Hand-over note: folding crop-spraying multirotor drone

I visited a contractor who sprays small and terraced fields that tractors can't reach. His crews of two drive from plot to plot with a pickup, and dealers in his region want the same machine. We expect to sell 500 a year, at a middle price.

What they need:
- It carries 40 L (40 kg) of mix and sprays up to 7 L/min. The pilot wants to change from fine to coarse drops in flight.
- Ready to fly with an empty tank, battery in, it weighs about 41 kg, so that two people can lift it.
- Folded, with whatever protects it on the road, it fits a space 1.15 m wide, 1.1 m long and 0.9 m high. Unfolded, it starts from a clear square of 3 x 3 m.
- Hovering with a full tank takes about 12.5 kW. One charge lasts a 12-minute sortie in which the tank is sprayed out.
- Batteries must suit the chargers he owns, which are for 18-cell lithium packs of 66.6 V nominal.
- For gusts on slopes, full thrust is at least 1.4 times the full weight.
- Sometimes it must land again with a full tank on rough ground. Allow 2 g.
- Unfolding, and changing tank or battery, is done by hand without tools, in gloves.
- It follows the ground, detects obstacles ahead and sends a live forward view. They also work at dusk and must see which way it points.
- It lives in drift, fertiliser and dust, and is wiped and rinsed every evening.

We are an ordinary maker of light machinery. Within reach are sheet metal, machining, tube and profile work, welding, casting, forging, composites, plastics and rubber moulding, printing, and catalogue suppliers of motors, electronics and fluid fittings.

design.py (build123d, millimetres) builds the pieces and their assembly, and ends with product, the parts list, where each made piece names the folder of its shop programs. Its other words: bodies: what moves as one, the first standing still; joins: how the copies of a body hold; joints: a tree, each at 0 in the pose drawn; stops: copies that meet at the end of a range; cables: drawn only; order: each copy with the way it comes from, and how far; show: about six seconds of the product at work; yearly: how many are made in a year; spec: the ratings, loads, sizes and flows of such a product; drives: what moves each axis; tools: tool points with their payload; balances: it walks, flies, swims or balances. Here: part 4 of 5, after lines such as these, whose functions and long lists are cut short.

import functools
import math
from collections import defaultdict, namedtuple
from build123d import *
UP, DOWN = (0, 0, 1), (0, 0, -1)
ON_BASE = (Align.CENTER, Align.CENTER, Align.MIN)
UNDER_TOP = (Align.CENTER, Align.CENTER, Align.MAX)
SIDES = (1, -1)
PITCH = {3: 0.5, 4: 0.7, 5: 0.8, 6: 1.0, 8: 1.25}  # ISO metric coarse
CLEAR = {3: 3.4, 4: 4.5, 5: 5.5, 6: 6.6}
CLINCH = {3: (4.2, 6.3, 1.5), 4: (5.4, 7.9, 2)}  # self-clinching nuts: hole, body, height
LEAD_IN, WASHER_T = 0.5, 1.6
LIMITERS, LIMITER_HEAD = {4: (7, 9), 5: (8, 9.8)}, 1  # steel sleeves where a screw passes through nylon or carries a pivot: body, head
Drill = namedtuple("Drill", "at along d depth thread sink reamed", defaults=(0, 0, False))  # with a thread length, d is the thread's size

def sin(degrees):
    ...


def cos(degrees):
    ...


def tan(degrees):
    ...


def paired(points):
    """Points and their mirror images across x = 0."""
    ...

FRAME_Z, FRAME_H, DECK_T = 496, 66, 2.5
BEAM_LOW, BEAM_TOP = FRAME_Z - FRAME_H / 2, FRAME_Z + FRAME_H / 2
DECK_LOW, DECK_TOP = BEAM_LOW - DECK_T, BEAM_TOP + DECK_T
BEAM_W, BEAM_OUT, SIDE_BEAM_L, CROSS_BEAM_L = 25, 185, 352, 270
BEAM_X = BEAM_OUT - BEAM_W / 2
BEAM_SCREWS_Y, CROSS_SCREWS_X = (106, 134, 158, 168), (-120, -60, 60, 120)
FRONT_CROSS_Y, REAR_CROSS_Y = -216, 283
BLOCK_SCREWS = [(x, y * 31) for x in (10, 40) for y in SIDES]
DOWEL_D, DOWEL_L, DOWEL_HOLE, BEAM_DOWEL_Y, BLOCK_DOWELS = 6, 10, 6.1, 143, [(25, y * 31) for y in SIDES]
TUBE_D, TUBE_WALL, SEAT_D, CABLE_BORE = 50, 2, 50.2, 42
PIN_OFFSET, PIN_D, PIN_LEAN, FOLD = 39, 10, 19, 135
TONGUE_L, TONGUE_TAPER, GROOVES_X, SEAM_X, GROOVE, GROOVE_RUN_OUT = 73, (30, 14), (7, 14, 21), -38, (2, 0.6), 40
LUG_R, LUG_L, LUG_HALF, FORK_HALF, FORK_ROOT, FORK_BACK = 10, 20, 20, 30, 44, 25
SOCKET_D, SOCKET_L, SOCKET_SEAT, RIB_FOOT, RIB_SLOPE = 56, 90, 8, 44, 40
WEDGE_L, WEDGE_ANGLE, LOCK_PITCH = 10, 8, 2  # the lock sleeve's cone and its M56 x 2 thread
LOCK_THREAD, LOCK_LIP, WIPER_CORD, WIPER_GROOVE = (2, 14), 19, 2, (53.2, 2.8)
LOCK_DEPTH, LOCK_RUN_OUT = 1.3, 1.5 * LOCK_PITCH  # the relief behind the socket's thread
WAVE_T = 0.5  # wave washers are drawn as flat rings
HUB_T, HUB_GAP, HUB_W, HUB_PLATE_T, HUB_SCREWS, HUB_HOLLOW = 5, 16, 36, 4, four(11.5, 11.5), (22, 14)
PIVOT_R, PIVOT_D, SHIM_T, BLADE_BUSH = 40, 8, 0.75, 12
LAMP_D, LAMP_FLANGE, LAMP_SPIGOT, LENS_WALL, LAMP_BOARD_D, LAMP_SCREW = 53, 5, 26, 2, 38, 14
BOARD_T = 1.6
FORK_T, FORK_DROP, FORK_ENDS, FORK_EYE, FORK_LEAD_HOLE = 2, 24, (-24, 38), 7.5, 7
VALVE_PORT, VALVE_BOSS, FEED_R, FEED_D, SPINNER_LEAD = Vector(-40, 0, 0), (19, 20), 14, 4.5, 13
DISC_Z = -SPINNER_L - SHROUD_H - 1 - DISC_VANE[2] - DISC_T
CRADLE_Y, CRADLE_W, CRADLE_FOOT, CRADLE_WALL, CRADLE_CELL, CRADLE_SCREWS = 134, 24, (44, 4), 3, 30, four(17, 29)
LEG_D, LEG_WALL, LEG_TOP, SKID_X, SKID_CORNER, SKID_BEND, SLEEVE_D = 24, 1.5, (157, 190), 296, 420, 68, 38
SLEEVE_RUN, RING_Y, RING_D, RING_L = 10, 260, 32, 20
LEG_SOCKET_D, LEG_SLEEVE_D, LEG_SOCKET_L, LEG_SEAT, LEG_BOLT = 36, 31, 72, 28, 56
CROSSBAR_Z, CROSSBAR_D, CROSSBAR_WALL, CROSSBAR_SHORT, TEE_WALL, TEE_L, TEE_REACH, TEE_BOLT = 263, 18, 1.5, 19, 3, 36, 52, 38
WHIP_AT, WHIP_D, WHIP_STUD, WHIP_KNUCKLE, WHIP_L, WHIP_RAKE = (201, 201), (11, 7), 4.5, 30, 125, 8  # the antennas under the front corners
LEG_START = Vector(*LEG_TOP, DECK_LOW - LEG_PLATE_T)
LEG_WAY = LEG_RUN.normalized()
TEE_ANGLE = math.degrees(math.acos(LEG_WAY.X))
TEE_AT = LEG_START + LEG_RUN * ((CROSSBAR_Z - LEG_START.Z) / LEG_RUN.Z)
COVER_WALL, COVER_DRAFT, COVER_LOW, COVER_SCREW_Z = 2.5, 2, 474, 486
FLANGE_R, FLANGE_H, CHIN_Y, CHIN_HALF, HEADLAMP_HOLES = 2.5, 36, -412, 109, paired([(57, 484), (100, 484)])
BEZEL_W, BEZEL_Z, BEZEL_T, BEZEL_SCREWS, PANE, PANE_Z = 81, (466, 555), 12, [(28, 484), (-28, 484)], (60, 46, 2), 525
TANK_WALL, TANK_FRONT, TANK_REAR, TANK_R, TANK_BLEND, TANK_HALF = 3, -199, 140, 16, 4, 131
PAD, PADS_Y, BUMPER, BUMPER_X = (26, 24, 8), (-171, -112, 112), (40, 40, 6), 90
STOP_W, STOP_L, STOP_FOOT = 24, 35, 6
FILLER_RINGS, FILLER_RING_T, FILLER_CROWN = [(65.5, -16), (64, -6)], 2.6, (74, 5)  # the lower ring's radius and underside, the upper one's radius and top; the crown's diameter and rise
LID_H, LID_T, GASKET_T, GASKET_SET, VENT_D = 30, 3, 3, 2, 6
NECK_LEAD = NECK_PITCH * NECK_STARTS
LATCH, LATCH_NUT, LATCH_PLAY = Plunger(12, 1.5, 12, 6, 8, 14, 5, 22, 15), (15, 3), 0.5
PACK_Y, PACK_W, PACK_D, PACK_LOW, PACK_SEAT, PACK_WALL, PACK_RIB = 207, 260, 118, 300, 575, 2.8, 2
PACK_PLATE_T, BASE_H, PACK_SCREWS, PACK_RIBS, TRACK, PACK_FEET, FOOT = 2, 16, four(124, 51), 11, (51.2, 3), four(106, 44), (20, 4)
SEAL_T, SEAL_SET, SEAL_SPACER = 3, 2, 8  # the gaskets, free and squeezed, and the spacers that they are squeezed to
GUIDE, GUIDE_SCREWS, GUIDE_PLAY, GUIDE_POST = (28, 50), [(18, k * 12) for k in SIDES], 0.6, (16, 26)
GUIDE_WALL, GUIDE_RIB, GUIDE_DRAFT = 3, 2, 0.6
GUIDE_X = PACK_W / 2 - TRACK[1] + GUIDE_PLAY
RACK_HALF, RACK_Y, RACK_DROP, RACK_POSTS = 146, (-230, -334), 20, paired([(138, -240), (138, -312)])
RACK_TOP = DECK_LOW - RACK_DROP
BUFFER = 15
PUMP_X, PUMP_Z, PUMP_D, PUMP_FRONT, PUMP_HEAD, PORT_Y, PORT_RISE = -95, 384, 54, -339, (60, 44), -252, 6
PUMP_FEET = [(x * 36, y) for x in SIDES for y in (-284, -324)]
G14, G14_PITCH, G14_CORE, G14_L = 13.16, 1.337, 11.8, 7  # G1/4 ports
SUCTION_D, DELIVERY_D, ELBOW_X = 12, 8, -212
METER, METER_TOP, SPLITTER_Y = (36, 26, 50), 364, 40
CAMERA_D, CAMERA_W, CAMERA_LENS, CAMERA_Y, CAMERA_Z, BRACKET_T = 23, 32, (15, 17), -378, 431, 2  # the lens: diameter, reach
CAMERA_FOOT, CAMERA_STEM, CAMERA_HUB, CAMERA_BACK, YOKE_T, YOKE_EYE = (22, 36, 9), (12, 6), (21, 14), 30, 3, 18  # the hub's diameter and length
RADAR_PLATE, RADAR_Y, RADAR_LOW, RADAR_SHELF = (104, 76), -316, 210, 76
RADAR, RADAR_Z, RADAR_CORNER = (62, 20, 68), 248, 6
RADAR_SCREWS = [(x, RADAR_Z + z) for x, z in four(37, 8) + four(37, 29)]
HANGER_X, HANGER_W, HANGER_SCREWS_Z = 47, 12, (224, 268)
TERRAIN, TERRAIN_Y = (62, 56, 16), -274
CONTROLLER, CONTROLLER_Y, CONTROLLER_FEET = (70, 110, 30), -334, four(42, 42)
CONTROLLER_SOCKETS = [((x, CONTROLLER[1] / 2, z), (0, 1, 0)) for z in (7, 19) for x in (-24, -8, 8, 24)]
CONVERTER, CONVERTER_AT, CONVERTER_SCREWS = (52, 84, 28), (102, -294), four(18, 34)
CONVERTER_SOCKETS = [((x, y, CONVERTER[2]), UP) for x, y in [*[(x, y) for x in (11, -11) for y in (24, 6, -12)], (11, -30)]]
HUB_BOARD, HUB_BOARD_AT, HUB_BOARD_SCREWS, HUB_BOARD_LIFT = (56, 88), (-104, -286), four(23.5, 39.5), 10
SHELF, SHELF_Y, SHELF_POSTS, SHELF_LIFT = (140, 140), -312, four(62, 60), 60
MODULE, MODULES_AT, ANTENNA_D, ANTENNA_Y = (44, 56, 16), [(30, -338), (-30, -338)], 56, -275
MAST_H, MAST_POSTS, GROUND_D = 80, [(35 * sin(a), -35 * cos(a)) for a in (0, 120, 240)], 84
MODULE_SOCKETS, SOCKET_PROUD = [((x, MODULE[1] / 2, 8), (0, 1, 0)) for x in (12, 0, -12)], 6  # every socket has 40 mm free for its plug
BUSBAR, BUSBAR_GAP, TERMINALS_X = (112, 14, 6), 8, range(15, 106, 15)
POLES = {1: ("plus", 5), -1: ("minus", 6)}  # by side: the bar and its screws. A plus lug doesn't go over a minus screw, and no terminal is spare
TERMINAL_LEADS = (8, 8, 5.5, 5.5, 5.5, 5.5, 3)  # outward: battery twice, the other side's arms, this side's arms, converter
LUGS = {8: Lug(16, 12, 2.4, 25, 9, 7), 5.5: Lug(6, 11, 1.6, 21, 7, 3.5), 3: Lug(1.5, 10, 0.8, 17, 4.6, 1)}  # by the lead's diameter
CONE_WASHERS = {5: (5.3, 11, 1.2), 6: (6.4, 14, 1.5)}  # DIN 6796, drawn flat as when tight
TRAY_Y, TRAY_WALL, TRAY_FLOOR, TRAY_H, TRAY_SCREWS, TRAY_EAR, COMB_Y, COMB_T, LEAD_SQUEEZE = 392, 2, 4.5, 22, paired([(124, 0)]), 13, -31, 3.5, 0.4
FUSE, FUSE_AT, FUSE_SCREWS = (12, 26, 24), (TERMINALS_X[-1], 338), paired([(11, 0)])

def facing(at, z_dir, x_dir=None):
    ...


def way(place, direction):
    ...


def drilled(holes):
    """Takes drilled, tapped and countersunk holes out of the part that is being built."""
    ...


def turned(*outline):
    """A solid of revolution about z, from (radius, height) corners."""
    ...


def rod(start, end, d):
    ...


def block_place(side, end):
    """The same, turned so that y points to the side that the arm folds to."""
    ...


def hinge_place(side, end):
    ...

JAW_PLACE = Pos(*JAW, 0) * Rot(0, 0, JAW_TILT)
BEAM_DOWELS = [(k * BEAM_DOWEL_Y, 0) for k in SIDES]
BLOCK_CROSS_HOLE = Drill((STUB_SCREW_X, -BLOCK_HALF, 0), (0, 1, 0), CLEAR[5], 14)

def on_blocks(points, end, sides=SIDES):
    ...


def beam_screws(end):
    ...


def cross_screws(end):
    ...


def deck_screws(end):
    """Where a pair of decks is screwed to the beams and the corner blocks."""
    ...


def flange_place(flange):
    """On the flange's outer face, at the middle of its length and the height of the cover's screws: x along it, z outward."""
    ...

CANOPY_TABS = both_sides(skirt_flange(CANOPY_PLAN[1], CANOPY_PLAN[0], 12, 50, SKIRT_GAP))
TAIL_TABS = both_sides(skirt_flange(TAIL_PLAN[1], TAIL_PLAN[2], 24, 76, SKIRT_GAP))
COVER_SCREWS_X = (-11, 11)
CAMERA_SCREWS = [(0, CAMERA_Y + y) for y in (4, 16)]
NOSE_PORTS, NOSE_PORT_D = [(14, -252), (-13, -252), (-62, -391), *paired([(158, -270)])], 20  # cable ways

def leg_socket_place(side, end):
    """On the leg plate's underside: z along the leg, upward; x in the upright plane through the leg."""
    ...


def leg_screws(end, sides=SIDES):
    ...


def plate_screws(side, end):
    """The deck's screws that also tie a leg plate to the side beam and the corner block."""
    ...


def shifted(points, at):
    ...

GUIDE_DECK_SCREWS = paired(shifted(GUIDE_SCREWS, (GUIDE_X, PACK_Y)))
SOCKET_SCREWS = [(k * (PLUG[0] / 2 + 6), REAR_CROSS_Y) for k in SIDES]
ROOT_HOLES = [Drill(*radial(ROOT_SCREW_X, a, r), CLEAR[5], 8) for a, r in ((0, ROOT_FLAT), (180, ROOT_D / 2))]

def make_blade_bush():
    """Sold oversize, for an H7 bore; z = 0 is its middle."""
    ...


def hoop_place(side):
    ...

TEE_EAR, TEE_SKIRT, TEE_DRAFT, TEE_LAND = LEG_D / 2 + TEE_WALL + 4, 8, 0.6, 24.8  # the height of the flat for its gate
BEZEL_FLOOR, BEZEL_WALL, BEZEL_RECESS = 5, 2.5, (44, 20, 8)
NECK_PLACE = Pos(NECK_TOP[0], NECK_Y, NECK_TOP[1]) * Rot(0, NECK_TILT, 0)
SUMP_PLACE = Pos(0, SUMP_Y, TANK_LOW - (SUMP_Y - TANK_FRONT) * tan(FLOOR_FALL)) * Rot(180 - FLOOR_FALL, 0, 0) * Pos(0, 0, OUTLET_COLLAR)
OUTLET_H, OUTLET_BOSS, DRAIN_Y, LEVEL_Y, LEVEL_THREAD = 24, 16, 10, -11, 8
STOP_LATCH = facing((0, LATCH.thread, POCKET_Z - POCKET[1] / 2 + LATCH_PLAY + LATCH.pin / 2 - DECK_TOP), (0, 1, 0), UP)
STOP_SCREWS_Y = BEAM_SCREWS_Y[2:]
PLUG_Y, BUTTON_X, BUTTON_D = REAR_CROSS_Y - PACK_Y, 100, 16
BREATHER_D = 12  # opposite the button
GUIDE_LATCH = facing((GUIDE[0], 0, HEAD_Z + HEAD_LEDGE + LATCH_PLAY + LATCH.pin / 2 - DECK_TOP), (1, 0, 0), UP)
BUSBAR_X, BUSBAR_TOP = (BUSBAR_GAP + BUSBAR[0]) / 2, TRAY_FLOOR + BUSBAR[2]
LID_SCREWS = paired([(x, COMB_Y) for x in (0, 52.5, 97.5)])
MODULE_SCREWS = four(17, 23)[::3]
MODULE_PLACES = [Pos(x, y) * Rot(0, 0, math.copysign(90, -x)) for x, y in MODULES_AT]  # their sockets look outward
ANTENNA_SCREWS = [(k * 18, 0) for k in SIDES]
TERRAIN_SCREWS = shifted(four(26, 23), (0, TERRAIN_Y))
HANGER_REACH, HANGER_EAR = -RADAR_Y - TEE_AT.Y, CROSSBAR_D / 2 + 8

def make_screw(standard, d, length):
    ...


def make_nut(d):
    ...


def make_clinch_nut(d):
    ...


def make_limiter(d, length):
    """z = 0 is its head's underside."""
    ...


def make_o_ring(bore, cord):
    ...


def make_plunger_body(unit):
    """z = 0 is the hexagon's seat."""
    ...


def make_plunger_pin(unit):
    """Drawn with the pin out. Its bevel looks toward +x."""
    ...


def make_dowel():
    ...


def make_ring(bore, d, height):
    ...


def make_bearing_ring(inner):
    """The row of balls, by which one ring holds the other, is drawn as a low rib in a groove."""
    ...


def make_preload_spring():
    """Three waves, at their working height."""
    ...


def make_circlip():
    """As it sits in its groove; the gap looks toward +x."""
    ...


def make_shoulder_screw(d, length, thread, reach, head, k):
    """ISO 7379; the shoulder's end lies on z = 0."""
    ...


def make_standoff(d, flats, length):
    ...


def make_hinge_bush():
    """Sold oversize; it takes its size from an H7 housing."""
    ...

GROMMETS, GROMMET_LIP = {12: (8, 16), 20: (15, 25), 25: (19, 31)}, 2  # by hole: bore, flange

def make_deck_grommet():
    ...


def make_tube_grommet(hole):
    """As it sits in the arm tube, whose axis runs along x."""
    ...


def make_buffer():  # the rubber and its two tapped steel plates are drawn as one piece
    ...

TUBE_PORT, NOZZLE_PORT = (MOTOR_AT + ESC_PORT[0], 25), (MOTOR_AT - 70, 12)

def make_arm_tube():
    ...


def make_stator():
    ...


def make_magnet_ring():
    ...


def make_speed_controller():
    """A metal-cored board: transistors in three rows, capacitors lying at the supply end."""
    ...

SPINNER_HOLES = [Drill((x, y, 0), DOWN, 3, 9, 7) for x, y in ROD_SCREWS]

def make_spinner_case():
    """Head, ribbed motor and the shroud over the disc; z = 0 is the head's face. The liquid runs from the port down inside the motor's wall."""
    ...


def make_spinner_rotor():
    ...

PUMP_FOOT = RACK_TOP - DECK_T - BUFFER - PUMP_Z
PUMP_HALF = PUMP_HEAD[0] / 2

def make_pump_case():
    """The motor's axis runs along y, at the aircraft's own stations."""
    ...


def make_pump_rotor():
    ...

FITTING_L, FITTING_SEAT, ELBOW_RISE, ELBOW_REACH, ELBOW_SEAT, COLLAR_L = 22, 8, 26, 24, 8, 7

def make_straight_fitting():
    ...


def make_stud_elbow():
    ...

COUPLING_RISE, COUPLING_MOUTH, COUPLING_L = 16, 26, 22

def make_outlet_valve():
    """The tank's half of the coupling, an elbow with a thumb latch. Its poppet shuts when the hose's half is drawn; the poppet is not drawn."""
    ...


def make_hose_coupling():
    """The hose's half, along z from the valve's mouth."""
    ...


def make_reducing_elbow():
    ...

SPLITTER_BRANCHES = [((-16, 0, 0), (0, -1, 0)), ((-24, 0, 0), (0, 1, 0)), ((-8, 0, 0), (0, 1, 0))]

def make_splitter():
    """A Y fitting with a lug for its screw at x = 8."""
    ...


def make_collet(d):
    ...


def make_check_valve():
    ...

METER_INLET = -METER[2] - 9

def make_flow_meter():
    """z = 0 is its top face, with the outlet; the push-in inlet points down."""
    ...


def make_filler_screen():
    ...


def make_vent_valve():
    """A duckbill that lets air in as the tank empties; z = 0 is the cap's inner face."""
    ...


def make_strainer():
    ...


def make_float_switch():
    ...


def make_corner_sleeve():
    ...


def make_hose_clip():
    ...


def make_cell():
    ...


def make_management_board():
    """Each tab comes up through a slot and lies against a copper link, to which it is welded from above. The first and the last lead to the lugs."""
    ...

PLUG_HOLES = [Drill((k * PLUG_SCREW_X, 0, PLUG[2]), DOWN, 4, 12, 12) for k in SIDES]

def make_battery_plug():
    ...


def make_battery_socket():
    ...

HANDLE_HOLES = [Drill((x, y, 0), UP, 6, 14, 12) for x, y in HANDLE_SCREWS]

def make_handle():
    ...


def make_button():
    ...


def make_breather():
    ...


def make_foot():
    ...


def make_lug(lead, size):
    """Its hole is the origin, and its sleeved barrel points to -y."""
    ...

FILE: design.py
def make_fuse_holder():
    with BuildPart() as holder:
        with BuildSketch():
            SlotCenterToCenter(2 * FUSE_SCREWS[0][0], 8)
        extrude(amount=2)
        with BuildSketch():
            RectangleRounded(*FUSE[:2], 3)
        extrude(amount=FUSE[2])
        chamfer(holder.edges().group_by(Axis.Z)[-1], 1.5)
        with Locations(*FUSE_SCREWS):
            Hole(CLEAR[3] / 2)
    return holder.part


def tapped_below(points, size=3):
    return [Drill((x, y, 0), UP, size, 7, 7) for x, y in points]


def make_module(size, holes, fins=0, sockets=()):
    """A sealed electronic unit that stands on z = 0. sockets: place and direction of each."""
    with BuildPart() as module:
        with BuildSketch():
            RectangleRounded(*size[:2], 4)
        extrude(amount=size[2])
        if fins:
            with Locations((0, 0, size[2])):
                with GridLocations((size[0] - 8) / fins, 1, fins, 1):
                    Box(3, size[1], 4, align=UNDER_TOP, mode=Mode.SUBTRACT)
        for at, along in sockets:
            add(rod(Vector(at) - Vector(along) * 4, Vector(at) + Vector(along) * SOCKET_PROUD, 7.6))
        if holes:
            drilled(holes)
    return module.part


def make_flight_controller():
    with BuildPart() as controller:
        add(make_module(CONTROLLER, [], 9, CONTROLLER_SOCKETS))
        with Locations(*[(0, y, 0) for _, y in CONTROLLER_FEET[:2]]):
            Box(2 * CONTROLLER_FEET[0][0] + 12, 14, 3, align=ON_BASE)
        with Locations(*CONTROLLER_FEET):
            Hole(CLEAR[4] / 2)
    return controller.part


def make_antenna():
    with BuildPart() as antenna:
        add(turned((0, 0), (ANTENNA_D / 2, 0), (ANTENNA_D / 2, 12), (ANTENNA_D / 2 - 8, 22), (0, 22)))
        drilled(tapped_below(ANTENNA_SCREWS))
    return antenna.part


def make_whip():
    """Hangs from its stud at z = 0, and is raked forward at the knuckle."""
    base, tip = WHIP_D[0] / 2, WHIP_D[1] / 2
    with BuildPart() as whip:
        add(turned((0, WHIP_STUD), (2.5, WHIP_STUD), (2.5, 0), (base, 0), (base, -14), (base - 1, -15), (base - 1, -WHIP_KNUCKLE), (0, -WHIP_KNUCKLE)))
        with Locations(Pos(0, 0, -WHIP_KNUCKLE) * Rot(-WHIP_RAKE, 0, 0)):
            Sphere(base)
            add(turned((0, 0), (base - 1, 0), (tip, 2 - WHIP_L), (tip - 1.5, -WHIP_L), (0, -WHIP_L)))
    return whip.part


def make_obstacle_radar():
    """Lies on its bracket; z points forward, and y is the height on the aircraft."""
    with BuildPart() as radar:
        with BuildSketch():
            with Locations((0, RADAR_Z)):
                RectangleRounded(RADAR[0], RADAR[2], 3)
        extrude(amount=RADAR[1])
        chamfer(radar.edges().group_by(Axis.Z)[-1], 1.5)
        with Locations((0, RADAR_Z, 0)):
            Box(RADAR[0] + 20, RADAR[2], 4, align=ON_BASE)
        with Locations(*RADAR_SCREWS):
            Hole(CLEAR[3] / 2)
    return radar.part


CAMERA_THREADS = [Drill((k * CAMERA_W / 2, 0, 0), (-k, 0, 0), 3, 7, 5) for k in SIDES]


def make_camera():
    """A drum across the aircraft, with the lens in its front."""
    d, reach = CAMERA_LENS
    with BuildPart() as camera:
        Cylinder(CAMERA_D / 2, CAMERA_W, rotation=(0, 90, 0))
        fillet(camera.edges().filter_by(GeomType.CIRCLE), 2)
        add(rod((0, 0, 0), (0, -reach, 0), d))
        add(rod((0, 1 - reach, 0), (0, -reach, 0), d - 4), mode=Mode.SUBTRACT)
        drilled(CAMERA_THREADS)
    return camera.part


# ---------------------------------------------------------------- the pieces and where they go

pieces, shapes, places, bodies, joins, joints, stops, drives, cables = {}, {}, defaultdict(list), defaultdict(list, frame=[]), [], [], [], [], []
order = []
BLACK, NYLON, PINK, MILKY = "#1b1c1e anodised", "black plastic", "#fb7ff0 plastic", "#f1f2f2 plastic"
SHEET, BAR, PROFILE = "aluminium 5052-H32", "aluminium 6061-T6", "aluminium 6063-T6"


def thread(start, end, d, pitch=None, male=False):
    return {"male": male, "d": d, "pitch": pitch or PITCH[d], "from": list(start), "to": list(end)}


def threads(holes):
    return [thread(h.at, Vector(h.at) + Vector(h.along) * h.thread, h.d) for h in holes]


def made(name, material, finish, **more):
    folder = name.lower().replace(" ", "_")
    pieces[name], shapes[name] = {"folder": folder, "material": material, "finish": finish, **more}, globals()["make_" + folder]


def bought(name, sold_as, maker, *sizes, **more):
    pieces[name], shapes[name] = {"bought": sold_as, **more}, functools.partial(maker, *sizes)
    return name


for name in ("Side beam", "Cross beam", "Motor clamp", "Saddle"):
    made(name, PROFILE, BLACK)
for name in ("Corner block", "Root stub", "Hinge root", "Drive plate", "Motor base", "Rotor cap", "Motor cover", "Propeller hub", "Hub plate",
             "Controller cover", "Lamp holder", "Leg hoop", "Leg socket", "Leg plate", "Crossbar"):
    made(name, BAR, BLACK)
for name in ("Front lower deck", "Rear lower deck", "Front upper deck", "Rear upper deck", "Pump rack", "Radio shelf", "Ground plate", "Radar bracket", "Nozzle fork"):
    made(name, SHEET, BLACK)
made("Nozzle rod", "TPU", NYLON)
made("Atomiser disc", "PP-GF30", NYLON)
made("Window bezel", "ASA", NYLON)
for name in ("Cell frame", "Busbar tray", "Busbar lid"):
    made(name, "PA6-GF30 V0", NYLON)
for name in ("Camera bracket", "Radar hanger", "Tank stop"):
    made(name, "PA12", NYLON)
for name in ("Cradle", "Tee clamp", "Battery guide", "Lead guide"):
    made(name, "PA6-GF30", NYLON)
for name in ("Filler gasket", "Outlet gasket", "Case gasket"):
    made(name, "foam", "black rubber")
for name in ("Jaw liner", "Tank pad"):
    made(name, "rubber EPDM", "black rubber")
for name in ("Blade keeper", "Cell pad", "End pad", "Tank bumper"):
    made(name, "foam", "#2a2a2c foam")
for name in ("Blade spar ccw", "Blade spar cw", "Blade ccw", "Blade cw"):
    made(name, "PA6-GF30", "#3a3c3e plastic")
for name in ("Canopy", "Rear cover"):
    made(name, "ASA", PINK)
made("Lamp board", "FR4", "white")
made("Hub board", "FR4", "green")
made("Hinge socket", BAR, BLACK, threads=[thread((SOCKET_L, 0, 0), (TONGUE_L + LOCK_RUN_OUT, 0, 0), SOCKET_D, LOCK_PITCH, True)])
made("Lock sleeve", BAR, BLACK, threads=[thread((0, 0, LOCK_THREAD[0]), (0, 0, LOCK_THREAD[1]), SOCKET_D, LOCK_PITCH)])
made("Blade tang", "aluminium 7075-T6", "aluminium")
for name in ("Motor shaft", "Bearing spacer"):
    made(name, "stainless steel 303", "stainless steel")
made("Lamp lens", "PC", "clear")
made("Window", "acrylic", "#4a4446 plastic")
for name in ("Plus busbar", "Minus busbar"):
    made(name, "copper", "tin")
made("Battery case", PROFILE, "#b9b7bb paint")
made("Battery base", BAR, "#b9b7bb paint")
made("Head floor", SHEET, "#b9b7bb paint")
made("Battery head", "PC-ABS V0", "#77777b plastic")
made("Tank", "HDPE", MILKY)
for name in ("Filler collar", "Outlet collar"):
    made(name, "HDPE", MILKY)
made("Filler cap", "PP", NYLON)
made("Outlet cap", "PP", NYLON, threads=[thread((0, DRAIN_Y, 0), (0, DRAIN_Y, OUTLET_BOSS), G14, G14_PITCH),
                                         thread((0, LEVEL_Y, 0), (0, LEVEL_Y, OUTLET_BOSS), LEVEL_THREAD, 1.25)])

STUD = [thread((0, 0, 0), (0, 0, -G14_L), G14, G14_PITCH, True)]
ATOMISER, PUMP = "centrifugal nozzle head with sealed brushless motor 48 V 200 W 12000 rpm, driver and G1/4 feed, IP67", "brushless motor 48 V 60 W with driver and diaphragm pump head, 8 L/min, 5 bar, IP67"
MOTOR = "frameless outer-rotor brushless motor 11128, 65 rpm/V, 76 V, 75 A continuous, 6 kW peak"
CONNECTOR = "drone battery blade connector 450 A, six blades and four signal pins, anti-spark, floating 1 mm"
bought("Arm tube", "carbon fibre tube 50 x 46, cut and drilled", make_arm_tube, material="carbon fibre", finish="#202224 plastic", grams=325)
bought("Stator", MOTOR, make_stator, material="electrical steel and copper", finish="copper", grams=950)
bought("Magnet ring", MOTOR, make_magnet_ring, material="steel and neodymium", finish="black paint", grams=400)
bought("Bearing inner ring", "BEARING 6002", make_bearing_ring, True)
bought("Bearing outer ring", "BEARING 6002", make_bearing_ring, False)
bought("Preload spring", "wave spring washer for bearing 6201, 31.6 x 26.4 x 0.4, 50 N", make_preload_spring, material="spring steel", finish="bright steel", grams=0.744,
       flexible=True)
bought("Bearing circlip", "bore circlip DIN 472 32 x 1.2, groove 33.7 x 1.3", make_circlip, material="spring steel", finish="blackened spring steel", grams=2.3)
bought("Shaft washer", "large washer ISO 7093 M6, 6.4 x 18 x 1.6", make_ring, 6.4, 18, WASHER_T, material="stainless steel", finish="stainless steel", grams=2.8)
bought("Speed controller", "field-oriented speed controller 18S, 80 A, 150 A peak, PWM with telemetry, potted, with 12 V lamp output", make_speed_controller,
       material="aluminium-cored board", finish="#1d5c38 plastic", grams=105)
bought("Hinge bush", "flanged composite bush 10 x 12 x 12, flange 18", make_hinge_bush, material="mild steel strip with sintered bronze and PTFE lining",
       finish="tin-plated steel", grams=4.2)
bought("Blade bush", "solid bronze bush 8 x 12 x 14", make_blade_bush, material="phosphor bronze", finish="bronze", grams=7.7)
bought("Blade shim", "PTFE thrust washer 8.2 x 30 x 0.75", make_ring, 8.2, 30, SHIM_T, material="PTFE", finish="white plastic", grams=1)
bought("Blade wave washer", "wave washer 8.4 x 16 x 0.2, 50 N at 0.5 mm", make_ring, 8.4, 16, WAVE_T, material="stainless spring steel 301", finish="stainless steel",
       grams=0.3)
bought("Fork wave washer", "wave washer 7.2 x 12 x 0.35, 200 N at 0.5 mm", make_ring, 7.2, 12, WAVE_T, material="stainless spring steel 301", finish="stainless steel",
       grams=0.2)
bought("Sleeve wiper", f"ORING {TUBE_D - 1}x{WIPER_CORD}", make_o_ring, TUBE_D - 1, WIPER_CORD, material="rubber EPDM", finish="black rubber")
for name, d, length, size, reach, head, k, grams in (("Hinge pin", PIN_D, 2 * FORK_HALF, 8, 13, 16, 7, 51),
                                                     ("Blade bolt", PIVOT_D, HUB_T + HUB_GAP + HUB_PLATE_T, 6, 11, 13, 5.5, 17)):
    bought(name, f"shoulder screw {d} x {length}, M{size}, ISO 7379, 12.9", make_shoulder_screw, d, length, size, reach, head, k, material="alloy steel 12.9",
           finish="zinc steel", grams=grams,
           threads=[thread((0, 0, 0), (0, 0, -reach), size, male=True)])
bought("Dowel", f"ISO2338 {DOWEL_D}x{DOWEL_L}", make_dowel, finish="stainless steel")
bought("Bolt washer", "ISO7089 M6", make_ring, 6.4, 12, WASHER_T)
bought("Pin washer", "ISO7089 M8", make_ring, 8.4, 16, WASHER_T)
SPRING_LATCH = "spring latch M12x1.5, bevelled pin 6, travel 8, 6 to 18 N, with rest position, stainless"
bought("Latch body", SPRING_LATCH, make_plunger_body, LATCH, material="stainless steel", finish="stainless steel", grams=12,
       threads=[thread((0, 0, -1), (0, 0, -LATCH.thread), LATCH.d, LATCH.pitch, True)])
bought("Latch pin", SPRING_LATCH, make_plunger_pin, LATCH, material="stainless steel, with a PA6 knob", finish=NYLON, grams=12)
bought("Latch nut", "thin panel nut M12x1.5, hexagon 15, 3 thick, stainless", make_standoff, LATCH.d, *LATCH_NUT, material="stainless steel", finish="stainless steel",
       grams=2, threads=[thread((0, 0, 0), (0, 0, LATCH_NUT[1]), LATCH.d, LATCH.pitch)])
for d, length, grams in ((4, FORK_T + WAVE_T, 0.8), (5, STOP_FOOT, 1.7)):
    bought(f"Sleeve M{d}", "headed compression limiter M{}, {} x {}, head {}, stainless".format(d, LIMITERS[d][0], length, LIMITERS[d][1]), make_limiter, d, length,
           material="stainless steel", finish="stainless steel", grams=grams)
for d in CLINCH:
    bought(f"Clinch nut M{d}", f"CLINCH M{d}", make_clinch_nut, d)
bought("Deck grommet", "rubber grommet for a 20 mm hole, 20 x 15, 2.5 mm panel", make_deck_grommet, material="rubber", finish="black rubber", grams=2)
for name, hole, grams in (("Drive grommet", TUBE_PORT[1], 3), ("Nozzle grommet", NOZZLE_PORT[1], 0.9)):
    bought(name, f"rubber grommet {hole} x {GROMMETS[hole][0]} for a 2 mm wall, bent to the tube", make_tube_grommet, hole, material="rubber", finish="black rubber",
           grams=grams)
for name, d, flats, length, material, grams in (("Rack post", 4, 7, RACK_DROP, "aluminium", 2), ("Shelf post", 4, 7, SHELF_LIFT, "aluminium", 5),
                                                ("Mast post", 4, 7, MAST_H, "aluminium", 7), ("Board post", 3, 5.5, HUB_BOARD_LIFT, "brass", 2)):
    bought(name, f"hexagon standoff M{d} x {length}, female-female, {material}", make_standoff, d, flats, length, material=material, finish=NYLON, grams=grams,
           threads=[thread((0, 0, 0), (0, 0, length), d)])
bought("Buffer", "rubber buffer mount 15 x 15 M4, two tapped holes", make_buffer, material="steel plates, bonded", finish="black rubber", grams=7,
       threads=[thread((0, 0, 0), (0, 0, 4), 4), thread((0, 0, BUFFER), (0, 0, BUFFER - 4), 4)])
bought("Atomiser motor", ATOMISER, make_spinner_case, material="PPS-GF40 and aluminium", finish=BLACK, grams=190,
       threads=[*threads(SPINNER_HOLES), thread(VALVE_PORT, VALVE_PORT - Vector(0, 0, G14_L + 2), G14, G14_PITCH)])
bought("Atomiser rotor", ATOMISER, make_spinner_rotor, material="stainless steel", finish="stainless steel", grams=35,
       threads=[thread((0, 0, DISC_Z), (0, 0, DISC_Z - 6), 4, male=True)])
bought("Pump", PUMP, make_pump_case, material="PA6-GF30", finish=NYLON, grams=420,
       threads=[thread((k * PUMP_HALF, PORT_Y, PORT_RISE), (k * (PUMP_HALF - G14_L - 2), PORT_Y, PORT_RISE), G14, G14_PITCH) for k in SIDES])
bought("Pump rotor", PUMP, make_pump_rotor, material="steel", finish="steel", grams=130)
bought("Flow meter", "electromagnetic flow meter 0.3 to 12 L/min, 12 V, IP67", make_flow_meter, material="PP", finish=NYLON, grams=90,
       threads=[thread((0, 0, 0), (0, 0, -G14_L - 2), G14, G14_PITCH)])
bought("Pump fitting", "push-in fitting G1/4 with O-ring, 12 mm tube, straight", make_straight_fitting, material="acetal", finish="#e9b9b4 plastic", grams=8,
       threads=STUD)
bought("Stud elbow", "push-in elbow G1/4 with O-ring, 12 mm tube, swivelling", make_stud_elbow, material="acetal", finish=NYLON, grams=18, threads=STUD)
COUPLING = "self-sealing quick coupling, G1/4 swivelling elbow with O-ring to 12 mm push-in, FKM seals"
bought("Outlet valve", COUPLING, make_outlet_valve, material="PP", finish=NYLON, grams=16, threads=STUD)
bought("Hose coupling", COUPLING, make_hose_coupling, material="PP", finish=NYLON, grams=7)
bought("Reducing elbow", "push-in elbow union, 12 to 8 mm tube", make_reducing_elbow, material="acetal", finish=NYLON, grams=14)
bought("Splitter", "push-in Y union, 8 mm tube, with screw lug", make_splitter, material="acetal", finish=NYLON, grams=16)
bought("Check valve", "anti-drip check valve G1/4 with O-ring, 8 mm push-in, opens at 0.5 bar", make_check_valve, material="PP", finish=NYLON, grams=12, threads=STUD)
for d in (SUCTION_D, DELIVERY_D):
    bought(f"Collet {d}", f"push-in cartridge for {d} mm tube", make_collet, d, material="acetal", finish="#12a5ad plastic", grams=1.5)
INLET_TUBE = (PUMP_X + PUMP_HALF + FITTING_SEAT, -ELBOW_SEAT)
OUTLET_TUBE = (PUMP_X - PUMP_HALF - FITTING_SEAT, ELBOW_X + ELBOW_SEAT)
for name, (a, b) in (("Inlet tube", INLET_TUBE), ("Outlet tube", OUTLET_TUBE)):
    bought(name, f"nylon tube 12 x 9, {abs(b - a):g} long", make_ring, 9, SUCTION_D, abs(b - a), material="PA12", finish="#e8ecec plastic", grams=3)
bought("Filler screen", "tank filler basket 86 mm, 20 mesh", make_filler_screen, material="PP", finish="white plastic", grams=22)
bought("Vent valve", "duckbill valve for a 6 mm hole, 4 mm bore", make_vent_valve, material="rubber FKM", finish="black rubber", grams=0.4)
bought("Strainer", "suction strainer G1/4, 18 x 32, 50 mesh", make_strainer, material="PP", finish="white plastic", grams=4, threads=STUD)
bought("Float switch", "float level switch M8 with O-ring, reed, 12 V, sealed socket", make_float_switch, material="PP", finish="white plastic", grams=12,
       threads=[thread((0, 0, 0), (0, 0, -OUTLET_BOSS), LEVEL_THREAD, 1.25, True)])
bought("Corner sleeve", "foam rubber tube 38 x 23", make_corner_sleeve, material="foam", finish="#232526 foam", grams=22)
bought("Skid ring", "rubber sleeve 32 x 23.5 x 20", make_ring, LEG_D - 0.5, RING_D, RING_L, material="rubber", finish="black rubber", grams=9)
bought("Hose clip", "hose carrier clip for 50 mm tube and 8 mm hose", make_hose_clip, material="PA6", finish=NYLON, grams=3)
bought("Cell", "lithium polymer pouch cell 3.7 V 30 Ah 15C", make_cell, material="pouch cell", finish="aluminium", grams=560)
bought("Management board", "battery management board 18S 450 A, coated, with main fuse, protection, thermistors, precharge, current shunt, fuel gauge, CAN and tab links",
       make_management_board, material="FR4", finish="#1d5c38 plastic", grams=300)
bought("Battery plug", CONNECTOR + ", plug", make_battery_plug, material="PA6-GF30 V0", finish=NYLON, grams=85, threads=threads(PLUG_HOLES))
bought("Battery socket", CONNECTOR + ", socket", make_battery_socket, material="PA6-GF30 V0", finish="#b5651d plastic", grams=90)
bought("Battery handle", "bow handle, 140 mm centres, M6 bushes", make_handle, material="PA6-GF30", finish="#77777b plastic", grams=80, threads=threads(HANDLE_HOLES))
bought("Power button", "sealed push button 16 mm, 12 V, with a four-segment charge ring", make_button, material="stainless steel", finish="stainless steel", grams=12,
       threads=[thread((0, 0, 0), (0, 0, -10), BUTTON_D, 1, True)])
bought("Button nut", "thin panel nut M16x1, hexagon 19, 2.5 thick, brass", make_standoff, BUTTON_D, 19, 2.5, material="brass", finish="nickel", grams=2.6,
       threads=[thread((0, 0, 0), (0, 0, 2.5), BUTTON_D, 1)])
bought("Breather", "screw-in membrane vent M12x1.5 with O-ring, IP67", make_breather, material="PA6", finish=NYLON, grams=2,
       threads=[thread((0, 0, 0), (0, 0, -10), BREATHER_D, 1.5, True)])
bought("Breather nut", "lock nut M12x1.5, hexagon 17, 5 thick, PA6", make_standoff, BREATHER_D, 17, 5, material="PA6", finish=NYLON, grams=0.8,
       threads=[thread((0, 0, 0), (0, 0, 5), BREATHER_D, 1.5)])
bought("Gasket spacer", f"spacer 5.3 x {SEAL_SPACER} x {SEAL_SET}, stainless", make_ring, 5.3, SEAL_SPACER, SEAL_SET, material="stainless steel",
       finish="stainless steel", grams=0.45)
bought("Battery foot", "FOOT 20x4", make_foot, finish="black rubber")
for size, sizes in CONE_WASHERS.items():
    bought(f"Cone washer M{size}", f"conical spring washer DIN 6796 M{size}, stainless", make_ring, *sizes, material="stainless spring steel 301", finish="stainless steel",
           grams={5: 0.7, 6: 1.4}[size])
    for lead, lug in LUGS.items():
        bought(f"Lug {lug.square:g} M{size}", f"tubular crimp lug {lug.square:g} mm2 M{size}, tinned, with glue-lined sleeve", make_lug, lead, size, material="copper",
               finish="tin", grams=lug.grams)
bought("Fuse holder", "sealed in-line holder with blade fuse 15 A 80 V, two screw lugs, IP67", make_fuse_holder, material="PA6", finish=NYLON, grams=14)
bought("Flight controller", "agricultural flight controller 12 V 5 W with gyroscopes, compass, geofence, four PWM outputs and two CAN ports, IP67", make_flight_controller, material="aluminium",
       finish="#6d7072 paint", grams=210)
for name, sold_as, size, screws, fins, sockets, grams in (
        ("Converter", "power module 50 to 80 V in, 48 V 12 A on three fused outlets with speed signals, two separate 12 V 3 A outlets, two CAN ports, IP67", CONVERTER, CONVERTER_SCREWS,
         7, CONVERTER_SOCKETS, 240),
        ("RTK receiver", "network RTK receiver 5 V 2 W, IP67", MODULE, MODULE_SCREWS, 0, MODULE_SOCKETS, 55),
        ("Radio", "control and video radio 12 V 4 W, IP67", MODULE, MODULE_SCREWS, 5, MODULE_SOCKETS[::2], 60),
        ("Terrain radar", "terrain radar 24 GHz, 12 V 2 W, CAN, IP67", TERRAIN, shifted(TERRAIN_SCREWS, (0, -TERRAIN_Y)), 0, [], 85)):
    bought(name, sold_as, make_module, size, tapped_below(screws), fins, sockets, material="aluminium", finish=BLACK, grams=grams, threads=threads(tapped_below(screws)))
bought("GNSS antenna", "multi-band GNSS antenna 56 mm", make_antenna, material="ASA", finish="white plastic", grams=45, threads=threads(tapped_below(ANTENNA_SCREWS)))
bought("Whip antenna", "dipole antenna 0.8 to 2.7 GHz with knuckle, M5 stud and lead, IP67", make_whip, material="TPE on brass", finish=NYLON, grams=14,
       threads=[thread((0, 0, 0), (0, 0, WHIP_STUD), 5, male=True)])
bought("Obstacle radar", "obstacle radar 77 GHz, 12 V 3 W, CAN, IP67", make_obstacle_radar, material="PC", finish="#26282a plastic", grams=110)
bought("Camera", "FPV camera 12 V 2 W, IP67", make_camera, material="aluminium", finish=BLACK, grams=35, threads=threads(CAMERA_THREADS))


# Every screw that turns in a tapped metal hole is set with medium threadlocker, and through bolts have lock nuts.
def screw(kind, d, length):
    standard = {"Cap": "ISO4762", "Button": "ISO7380", "Countersunk": "ISO10642", "Tapping": "TAPPING"}[kind]
    size = f"{'' if kind == 'Tapping' else 'M'}{d}x{length}"
    return bought(f"{kind} screw {size}", f"{standard} {size}", make_screw, standard, d, length, finish="stainless steel")


def nut(d):
    return bought(f"Lock nut M{d}", f"ISO10511 M{d}", make_nut, d, finish="stainless steel")


def copy(piece, place, body="frame"):
    places[piece].append(place)
    bodies[body].append(f"{piece}-{len(places[piece])}")
    return bodies[body][-1]


def step(steps, names, direction, travel, **more):
    steps.append({"put": names, "from": [round(v, 6) for v in direction], "travel": travel, **more} if steps else {"put": names})


def put(steps, piece, place, body="frame", source=UP, travel=60, **more):
    """Adds a copy, or one at each of several places, and its step of the order. source: where it comes from, in the piece's own axes."""
    several = isinstance(place, list)
    spots = place if several else [place]
    names = [copy(piece, p, body) for p in spots]
    step(steps, names, way(spots[0], source), travel, **more)
    return names if several else names[0]


def put_group(steps, name, inner, direction, travel, **more):
    steps.append({"group": name, "steps": inner})
    step(steps, ["@" + name], direction, travel, **more) if len(steps) > 1 else steps.append({"put": ["@" + name]})


def seats(place, points, z, direction=UP):
    """Places for screws whose heads bear at height z and look toward direction."""
    return [place * facing((x, y, z), direction) for x, y in points]


def join(first, others, how):
    joins.extend([first, other, how] for other in ([others] if isinstance(others, str) else others))


def joint(name, kind, on, moves, place, axis=UP, **more):
    joints.append({"name": name, "type": kind, "on": on, "moves": moves, "at": list(place.position), "axis": list(way(place, axis)), **more})


def latch(steps, name, place, wall=LATCH.thread):
    """Screws a sprung pin into its nut behind a wall; it is a joint of its own. Returns the pin, and the way that this is drawn back."""
    put(steps, "Latch nut", place * Pos(0, 0, -min(wall + LATCH_NUT[1], LATCH.thread)), source=DOWN, travel=12)
    parts = [copy("Latch body", place), copy("Latch pin", place, name)]
    step(steps, parts, way(place, UP), LATCH.thread + LATCH.travel + 2)
    joint(name, "slide", "frame", name, place, range=[0, LATCH.travel], holds_by=parts)
    return {parts[1]: list(way(place, UP) * LATCH.travel)}


def clinch(steps, sheet, d, spots):
    for place in spots:
        join(sheet, put(steps, f"Clinch nut M{d}", place, travel=8), "press")


def dowels(steps, host, place, points):
    for k in SIDES:
        join(host, put(steps, "Dowel", seats(place, points, k * (FRAME_H / 2 + DECK_T - DOWEL_L), (0, 0, k)), travel=12), "press")


def from_below(points):
    tied = [at for corner in CORNERS.values() for at in plate_screws(*corner)]
    put(order, screw("Button", 5, 10), seats(HERE, [at for at in points if at not in tied], DECK_LOW, DOWN), travel=20)


def tab_nuts(tabs):
    return [place for tab in tabs for place in seats(flange_place(tab), [(x, 0) for x in COVER_SCREWS_X], -DECK_T, DOWN)]


HERE, FLIP = Location(), Rot(180, 0, 0)
CORNERS = {"front left": (1, -1), "front right": (-1, -1), "rear left": (1, 1), "rear right": (-1, 1)}
ROTOR_TURN = {-1: 10, 1: 8}  # how far a folded propeller lies outboard of its arm, at the front and at the rear
WING_TURN = -32  # where a lock sleeve's wings stand when it is home
roots, liners = {}, {}

# Frame
front_deck = put(order, "Front lower deck", HERE)
clinch(order, front_deck, 4, tab_nuts(CANOPY_TABS))
join(front_deck, put(order, "Deck grommet", seats(HERE, NOSE_PORTS, BEAM_LOW), travel=10), "snap")

for side in SIDES:
    steps, place = [], Pos(side * BEAM_X, 0, FRAME_Z) * Rot(0, 0, side * 90)
    dowels(steps, put(steps, "Side beam", place), place, BEAM_DOWELS)
    put_group(order, f"{'left' if side > 0 else 'right'} beam", steps, UP, 80)
    from_below([(side * BEAM_X, -y) for y in BEAM_SCREWS_Y])
steps = []
clinch(steps, put(steps, "Rear lower deck", HERE), 4, tab_nuts(TAIL_TABS))
put_group(order, "rear deck", steps, DOWN, 60)
from_below(beam_screws(1))
cross_beams = {}
for end in (-1, 1):
    cross_beams[end] = put(order, "Cross beam", Pos(0, cross_screws(end)[0][1], FRAME_Z), travel=80)
    from_below(cross_screws(end))
for corner, (side, end) in CORNERS.items():
    steps, hinge = [], hinge_place(side, end)
    block = put(steps, "Corner block", block_place(side, end))
    dowels(steps, block, block_place(side, end), BLOCK_DOWELS)
    stub = put(steps, "Root stub", hinge, source=(1, 0, 0))
    roots[corner] = put(steps, "Hinge root", hinge, source=(1, 0, 0))
    join(stub, [block, roots[corner]], "glue")  # the three screws are pegs that clock the bonded joints
    put(steps, screw("Button", 5, 16), block_place(side, end) * facing(BLOCK_CROSS_HOLE.at, (0, -1, 0)), travel=20)
    for hole, length in zip(ROOT_HOLES, (8, 10)):
        put(steps, screw("Button", 5, length), hinge * facing(hole.at, -Vector(hole.along)), travel=20)
    join(roots[corner], put(steps, "Lead guide", hinge * facing((-LEAD_IN, 0, 0), (1, 0, 0)), travel=90), "glue")
    put_group(order, corner + " root", steps, UP, 80)
    from_below(on_blocks(BLOCK_SCREWS, end, [side]))
    put(order, "Leg plate", facing((0, 0, LEG_START.Z if side == end else DECK_LOW), (0, 0, side * end), (side, 0, 0)), source=(0, 0, -side * end), travel=20)
    put(order, screw("Button", 5, 16), seats(HERE, plate_screws(side, end), LEG_START.Z, DOWN), travel=20)

# Landing gear
gear = []
tees = {}
for side in SIDES:
    steps, plane = [], hoop_place(side)
    hoop = put(steps, "Leg hoop", plane)
    for turn in (HERE, Rot(0, 180, 0)):
        join(hoop, put(steps, "Skid ring", plane * turn * facing((RING_Y - RING_L / 2, 0, 0), (1, 0, 0)), along=hoop), "press")
        join(hoop, put(steps, "Corner sleeve", plane * turn, along=hoop), "press")
    for end in SIDES:
        socket = leg_socket_place(side, end)
        up = way(socket, UP)
        tee = tees[side, end] = facing((side * TEE_AT.X, end * TEE_AT.Y, CROSSBAR_Z), up, Vector(-side, 0, 0) + up * (side * up.X))
        join(hoop, put(steps, "Tee clamp", tee, travel=240), "clamp")
        put(steps, screw("Cap", 4, 16), tee * facing((-TEE_EAR, -5, 0), (0, -1, 0)), travel=20)
        put(steps, nut(4), tee * facing((-TEE_EAR, 5, 0), (0, 1, 0)), travel=10)
        put(steps, "Leg socket", socket)
        put(steps, screw("Button", 5, 40), socket * facing((0, -LEG_SLEEVE_D / 2, -LEG_BOLT), (0, -1, 0)), travel=45)
        put(steps, nut(5), socket * facing((0, LEG_SLEEVE_D / 2, -LEG_BOLT), (0, 1, 0)), travel=12)
    put_group(gear, f"{'left' if side > 0 else 'right'} hoop", steps, (side, 0, 0), 60)
    if side > 0:
        bars = {end: Pos(0, end * TEE_AT.Y, CROSSBAR_Z) * Rot(end * math.degrees(math.atan2(LEG_WAY.Y, -LEG_WAY.Z)), 0, 0) for end in SIDES}
        crossbar = put(gear, "Crossbar", list(bars.values()), source=(-1, 0, 0))[1]
        hangers = [facing((k * HANGER_X, -TEE_AT.Y, CROSSBAR_Z), (1, 0, 0), (0, 1, 0)) for k in SIDES]
        for hanger in hangers:
            join(crossbar, put(gear, "Radar hanger", hanger, source=DOWN, travel=260), "clamp")
            put(gear, screw("Cap", 4, 16), hanger * facing((HANGER_EAR, 5, 0), (0, 1, 0)), travel=20)
            put(gear, nut(4), hanger * facing((HANGER_EAR, -5, 0), (0, -1, 0)), travel=10)
for (side, end), tee in tees.items():
    bolt = tee * Pos(TEE_BOLT * sin(TEE_ANGLE), 0, TEE_BOLT * cos(TEE_ANGLE))
    put(gear, screw("Button", 4, 30), bolt * facing((0, -CROSSBAR_D / 2 - TEE_WALL, 0), (0, -1, 0)), travel=35)
    put(gear, nut(4), bolt * facing((0, CROSSBAR_D / 2 + TEE_WALL, 0), (0, 1, 0)), travel=10)
put_group(order, "landing gear", gear, DOWN, 60)
put(order, screw("Button", 5, 16), seats(HERE, leg_screws(1) + leg_screws(-1), BEAM_LOW), travel=80)
put(order, "Whip antenna", [Pos(k * WHIP_AT[0], -WHIP_AT[1], LEG_START.Z) for k in SIDES], source=DOWN, travel=8)

# Radars
steps, radar_face = [], facing((0, RADAR_Y - BRACKET_T, 0), (0, -1, 0), (1, 0, 0))
clinch(steps, put(steps, "Radar bracket", HERE), 3, seats(radar_face, RADAR_SCREWS, -BRACKET_T, DOWN))
put(steps, "Terrain radar", Pos(0, TERRAIN_Y, RADAR_LOW + BRACKET_T), travel=90)
put(steps, screw("Button", 3, 6), seats(HERE, TERRAIN_SCREWS, RADAR_LOW, DOWN), travel=10)
put(steps, "Obstacle radar", radar_face)
put(steps, screw("Button", 3, 8), seats(radar_face, RADAR_SCREWS, 4), travel=30)
put_group(order, "radars", steps, (0, -1, 0), 100)
put(order, screw("Tapping", 2.9, 9.5), seats(radar_face, [(k * HANGER_X, z) for k in SIDES for z in HANGER_SCREWS_Z], 0), travel=30)


def lamp_board(steps, place, fastener, body="frame"):
    put(steps, "Lamp board", place, body, travel=20)
    put(steps, fastener, seats(place, [(k * LAMP_SCREW, 0) for k in SIDES], BOARD_T), body, travel=20)


def collet(steps, host, place, d, body="frame"):
    name = put(steps, f"Collet {d}", place, body, travel=10)
    join(host, name, "press")
    return name


# The nose: window, camera, electronics
steps, chin = [], facing((0, CHIN_Y, 0), (0, -1, 0), (1, 0, 0))
bezel = put(steps, "Window bezel", chin)
lamp_board(steps, chin * Pos(0, PANE_Z, BEZEL_FLOOR), screw("Tapping", 2.9, 9.5))
join(bezel, put(steps, "Window", chin * Pos(0, PANE_Z, BEZEL_T)), "glue")
put_group(order, "window", steps, (0, -1, 0), 30)
put(order, screw("Tapping", 3.5, 9.5), seats(chin, BEZEL_SCREWS, -DECK_T, DOWN), travel=15)
steps = []
camera_place = Pos(0, CAMERA_Y, CAMERA_Z)
put(steps, "Camera bracket", camera_place)
put(steps, "Camera", camera_place, source=(0, -1, 0))
for k in SIDES:
    put(steps, screw("Button", 3, 6), camera_place * facing((k * (CAMERA_W / 2 + YOKE_T), 0, 0), (k, 0, 0)), travel=10)
put_group(order, "camera", steps, DOWN, 40)
put(order, screw("Tapping", 2.9, 9.5), seats(HERE, CAMERA_SCREWS, BEAM_LOW), travel=15)
put(order, "Rack post", seats(HERE, RACK_POSTS, RACK_TOP), source=DOWN, travel=20)
put(order, screw("Button", 4, 10), seats(HERE, RACK_POSTS, BEAM_LOW), travel=80)
for post, points, size, length in (("Buffer", shifted(CONTROLLER_FEET, (0, CONTROLLER_Y)), 4, 6), ("Shelf post", shifted(SHELF_POSTS, (0, SHELF_Y)), 4, 10),
                                   ("Board post", shifted(HUB_BOARD_SCREWS, HUB_BOARD_AT), 3, 6)):
    put(order, post, seats(HERE, points, BEAM_LOW), travel=80)
    put(order, screw("Button", size, length), seats(HERE, points, DECK_LOW, DOWN), travel=15)
converter, hub_board, controller = Pos(*CONVERTER_AT, BEAM_LOW), Pos(*HUB_BOARD_AT, BEAM_LOW + HUB_BOARD_LIFT), Pos(0, CONTROLLER_Y, BEAM_LOW + BUFFER)
put(order, "Converter", converter, travel=80)
put(order, screw("Button", 3, 8), seats(converter, CONVERTER_SCREWS, -DECK_T, DOWN), travel=15)
put(order, "Hub board", hub_board, travel=80)
put(order, screw("Button", 3, 6), seats(hub_board, HUB_BOARD_SCREWS, BOARD_T), travel=80)
put(order, "Flight controller", controller, travel=80)
put(order, screw("Button", 4, 6), seats(controller, CONTROLLER_FEET, 3), travel=80)
steps, shelf_top = [], BEAM_LOW + SHELF_LIFT + BRACKET_T
put(steps, "Radio shelf", Pos(0, SHELF_Y, shelf_top - BRACKET_T))
modules = [Pos(0, 0, shelf_top) * place for place in MODULE_PLACES]
for name, place in zip(("RTK receiver", "Radio"), modules):
    put(steps, name, place, travel=30)
    put(steps, screw("Button", 3, 6), seats(place, MODULE_SCREWS, -BRACKET_T, DOWN), travel=10)
mast, antenna = [], Pos(0, ANTENNA_Y, shelf_top + MAST_H + BRACKET_T)
put(steps, "Mast post", seats(antenna, MAST_POSTS, -BRACKET_T - MAST_H), travel=30)
put(steps, screw("Button", 4, 10), seats(antenna, MAST_POSTS, -2 * BRACKET_T - MAST_H, DOWN), travel=15)
put(mast, "Ground plate", antenna * Pos(0, 0, -BRACKET_T))
put(mast, "GNSS antenna", antenna, travel=30)
put(mast, screw("Button", 3, 6), seats(antenna, ANTENNA_SCREWS, -BRACKET_T, DOWN), travel=10)
put_group(steps, "antenna", mast, UP, 30)
put(steps, screw("Button", 4, 10), seats(antenna, MAST_POSTS, 0), travel=30)
put_group(order, "radio shelf", steps, UP, 60)
put(order, screw("Button", 4, 10), seats(Pos(0, SHELF_Y, 0), SHELF_POSTS, shelf_top), travel=40)

# Pump and meter
steps, pump_place, port_z = [], Pos(PUMP_X, 0, PUMP_Z), PUMP_Z + PORT_RISE
pump = [copy("Pump", pump_place), copy("Pump rotor", pump_place, "pump rotor")]
step(steps, pump, UP, 0)
joint("pump", "hinge", "frame", "pump rotor", pump_place * Pos(0, PUMP_FRONT, 0), (0, 1, 0))
drives.append({"joint": "pump", "by": pump, "rated": 0.15, "peak": 0.3, "speed": 3500 * 6})
put(steps, "Buffer", seats(pump_place, PUMP_FEET, PUMP_FOOT), travel=20)
put(steps, screw("Button", 4, 6), seats(pump_place, PUMP_FEET, PUMP_FOOT - 3, DOWN), travel=12)
put(steps, "Pump rack", Pos(0, 0, RACK_TOP - DECK_T), travel=20)
put(steps, screw("Button", 4, 6), seats(Pos(PUMP_X, 0, 0), PUMP_FEET, RACK_TOP), travel=12)
put_group(order, "pump", steps, DOWN, 60)
put(order, screw("Button", 4, 10), seats(HERE, RACK_POSTS, RACK_TOP - DECK_T, DOWN), travel=12)
meter_place, reducer_place = Pos(0, PORT_Y, METER_TOP) * Rot(0, 0, 180), Pos(ELBOW_X, PORT_Y, port_z)
for k, tube_name, tube_x in ((1, "Inlet tube", INLET_TUBE[0]), (-1, "Outlet tube", OUTLET_TUBE[0])):
    port = facing((PUMP_X + k * PUMP_HALF, PORT_Y, port_z), (k, 0, 0))
    fitting = put(order, "Pump fitting", port, travel=12)
    grips = [collet(order, fitting, port * Pos(0, 0, FITTING_L), SUCTION_D)]
    tube = put(order, tube_name, facing((tube_x, PORT_Y, port_z), (k, 0, 0)), travel=25)
    steps = []
    if k > 0:
        meter = put(steps, "Flow meter", Pos(0, PORT_Y, METER_TOP))
        collet(steps, meter, facing((0, PORT_Y, METER_TOP + METER_INLET), DOWN), SUCTION_D)
        elbow = put(steps, "Stud elbow", meter_place, travel=12)
        grips.append(collet(steps, elbow, meter_place * facing((ELBOW_REACH, 0, ELBOW_RISE), (1, 0, 0)), SUCTION_D))
    else:
        elbow = put(steps, "Reducing elbow", reducer_place)
        grips.append(collet(steps, elbow, reducer_place * facing((ELBOW_REACH, 0, 0), (1, 0, 0)), SUCTION_D))
        collet(steps, elbow, reducer_place * facing((0, ELBOW_REACH, 0), (0, 1, 0)), DELIVERY_D)
    put_group(order, "flow meter" if k > 0 else "delivery elbow", steps, (k, 0, 0), 25)
    join(tube, grips, "press")  # the collets bite on the tube and release when pushed in
steps, splitter_place = [], Pos(-BEAM_X - 8, SPLITTER_Y, BEAM_LOW - 8)
splitter = put(steps, "Splitter", splitter_place)
for at, along in SPLITTER_BRANCHES:
    collet(steps, splitter, splitter_place * facing(Vector(at) + Vector(along) * ELBOW_REACH, along), DELIVERY_D)
put_group(order, "splitter", steps, DOWN, 30)
put(order, screw("Button", 4, 10), splitter_place * facing((8, 0, 4), DOWN), travel=20)

# The tail: busbars; then the upper decks
tray_place, fuse_place = Pos(0, TRAY_Y, BEAM_LOW), Pos(*FUSE_AT, BEAM_LOW)
put(order, "Busbar tray", tray_place, travel=80)
put(order, screw("Tapping", 4.2, 13), seats(tray_place, TRAY_SCREWS, -DECK_T, DOWN), travel=20)
for side, (pole, size) in POLES.items():  # the joints are greased
    put(order, f"{pole.capitalize()} busbar", tray_place * Pos(side * BUSBAR_X, 0, TRAY_FLOOR), travel=30)
    for lead, lug in LUGS.items():
        points = [(side * x, 0) for x, d in zip(TERMINALS_X, TERMINAL_LEADS) if d == lead]
        put(order, f"Lug {lug.square:g} M{size}", seats(tray_place, points, BUSBAR_TOP), travel=20)
        put(order, f"Cone washer M{size}", seats(tray_place, points, BUSBAR_TOP + lug.palm), travel=20)
        put(order, screw("Cap", size, 10), seats(tray_place, points, BUSBAR_TOP + lug.palm + CONE_WASHERS[size][2]), travel=30)
put(order, "Busbar lid", tray_place, travel=30)
put(order, screw("Tapping", 2.9, 9.5), seats(tray_place, LID_SCREWS, TRAY_H + TRAY_WALL), travel=20)
put(order, "Fuse holder", fuse_place, travel=80)
put(order, screw("Button", 3, 10), seats(fuse_place, FUSE_SCREWS, -DECK_T, DOWN), travel=15)
put(order, nut(3), seats(fuse_place, FUSE_SCREWS, 2), travel=40)
join(cross_beams[-1], put(order, "Tank bumper", [facing((k * BUMPER_X, FRONT_CROSS_Y + BEAM_W / 2, FRAME_Z), (0, 1, 0), UP) for k in SIDES], travel=20), "glue")
upper_decks = {-1: put(order, "Front upper deck", Pos(0, 0, BEAM_TOP))}
steps, guide_places = [], {k: Pos(k * GUIDE_X, PACK_Y, DECK_TOP) * Rot(0, 0, 90 - 90 * k) for k in SIDES}
upper_decks[1] = put(steps, "Rear upper deck", Pos(0, 0, BEAM_TOP))
guides = put(steps, "Battery guide", list(guide_places.values()), travel=90)
for place in guide_places.values():
    for x, y in GUIDE_SCREWS:
        put(steps, nut(4), place * Pos(x, y, GUIDE_WALL + (GUIDE[0] - x + 4) * tan(GUIDE_DRAFT)), source=(1, 0, 0), travel=20)
put(steps, screw("Button", 4, 12), seats(HERE, GUIDE_DECK_SCREWS, BEAM_TOP, DOWN), travel=20)
put_group(order, "battery bay", steps, UP, 90)
stop_screws = paired([(BEAM_X, y) for y in STOP_SCREWS_Y])
put(order, screw("Button", 5, 10), seats(HERE, [at for at in deck_screws(-1) + deck_screws(1) if at not in stop_screws], DECK_TOP))
stop_places = {k: Pos(k * BEAM_X, TANK_REAR, DECK_TOP) for k in SIDES}
put(order, "Tank stop", list(stop_places.values()))
for place in seats(HERE, stop_screws, DECK_TOP + STOP_FOOT):
    put(order, "Sleeve M5", place)
put(order, screw("Cap", 5, 16), seats(HERE, stop_screws, DECK_TOP + STOP_FOOT + LIMITER_HEAD))
tank_latches, battery_latches = {}, {}
for side, name in zip(SIDES, ("left", "right")):
    tank_latches |= latch(order, name + " tank latch", stop_places[side] * STOP_LATCH)
    battery_latches |= latch(order, name + " battery latch", guide_places[side] * GUIDE_LATCH, GUIDE_WALL)
put(order, "Battery socket", Pos(0, REAR_CROSS_Y, DECK_TOP))
put(order, screw("Button", 4, 12), seats(HERE, SOCKET_SCREWS, DECK_TOP + 3))
pads = []
for y in PADS_Y:
    pads += put(order, "Tank pad", [Pos(k * (TANK_HALF + 8.5 + PAD[0] / 2), y, DECK_TOP) for k in SIDES])
    join(upper_decks[1 if y > 0 else -1], pads[-2:], "glue")

# Cradles: each holds the arm that folds toward it
for corner, (side, end) in CORNERS.items():
    steps, place = [], facing((side * BEAM_OUT, -end * CRADLE_Y, FRAME_Z), (0, side * end, 0), (side, 0, 0))
    cradle = put(steps, "Cradle", place)
    liners[corner] = put(steps, "Jaw liner", place * JAW_PLACE, source=(1, 0, 0), travel=70)
    join(cradle, liners[corner], "glue")
    put_group(order, corner + " cradle", steps, (side, 0, 0), 40)
    put(order, screw("Button", 4, 12), seats(place * facing((0, 0, 0), (1, 0, 0), (0, 0, 1)), CRADLE_SCREWS, CRADLE_FOOT[1]), travel=20)

# Covers
for name, tabs in (("Canopy", CANOPY_TABS), ("Rear cover", TAIL_TABS)):
    put(order, name, HERE, travel=180)
    for tab in tabs:
        put(order, screw("Button", 4, 8), seats(flange_place(tab), [(x, 0) for x in COVER_SCREWS_X], COVER_WALL), travel=12)

# Tank
steps, outlet = [], []
tank = put(steps, "Tank", HERE)
join(tank, [put(steps, "Filler collar", NECK_PLACE), put(steps, "Outlet collar", SUMP_PLACE)], "weld")
put(steps, "Filler screen", NECK_PLACE)
filler_gasket = put(steps, "Filler gasket", NECK_PLACE, travel=10)
filler_place = NECK_PLACE * Pos(0, 0, GASKET_SET)
filler = put(steps, "Filler cap", filler_place, "filler cap", travel=40, lead=NECK_LEAD, at=list(filler_place.position))
join(filler, put(steps, "Vent valve", filler_place * Pos(0, 0, FILLER_CROWN[1]), "filler cap", travel=15), "snap")
joint("filler cap", "screw", "frame", "filler cap", filler_place, pitch=NECK_LEAD, range=[0, 420], comes_out=True, holds_by=[filler_gasket, filler])
outlet_place = SUMP_PLACE * Pos(0, 0, GASKET_SET)
put(outlet, "Outlet cap", outlet_place)
put(outlet, "Outlet gasket", SUMP_PLACE, source=DOWN, travel=30)
put(outlet, "Float switch", outlet_place * Pos(0, LEVEL_Y, 0) * FLIP, travel=30)
put(outlet, "Strainer", outlet_place * Pos(0, DRAIN_Y, 0) * FLIP, travel=30)
drain = outlet_place * Pos(0, DRAIN_Y, OUTLET_BOSS) * Rot(0, 0, 90)
hose_end = drain * facing((COUPLING_MOUTH, 0, COUPLING_RISE), (1, 0, 0))
coupling = [copy("Outlet valve", drain), copy("Hose coupling", hose_end)]
step(outlet, coupling, way(drain, UP), 12)
collet(outlet, coupling[1], hose_end * Pos(0, 0, COUPLING_L), SUCTION_D)
put_group(steps, "tank outlet", outlet, way(SUMP_PLACE, UP), 70, lead=NECK_LEAD, at=list(outlet_place.position))
put_group(order, "tank", steps, UP, 520, aside=tank_latches)
join(tank, pads, "rests")

# Battery
steps, pack = [], Pos(0, PACK_Y, 0)
base = put(steps, "Battery base", pack * Pos(0, 0, PACK_LOW))
join(base, put(steps, "Battery foot", seats(pack, PACK_FEET, PACK_LOW), source=DOWN, travel=10), "glue")
put(steps, "Case gasket", pack * Pos(0, 0, PACK_LOW + BASE_H))
put(steps, "Gasket spacer", seats(pack, PACK_SCREWS, PACK_LOW + BASE_H), travel=10)
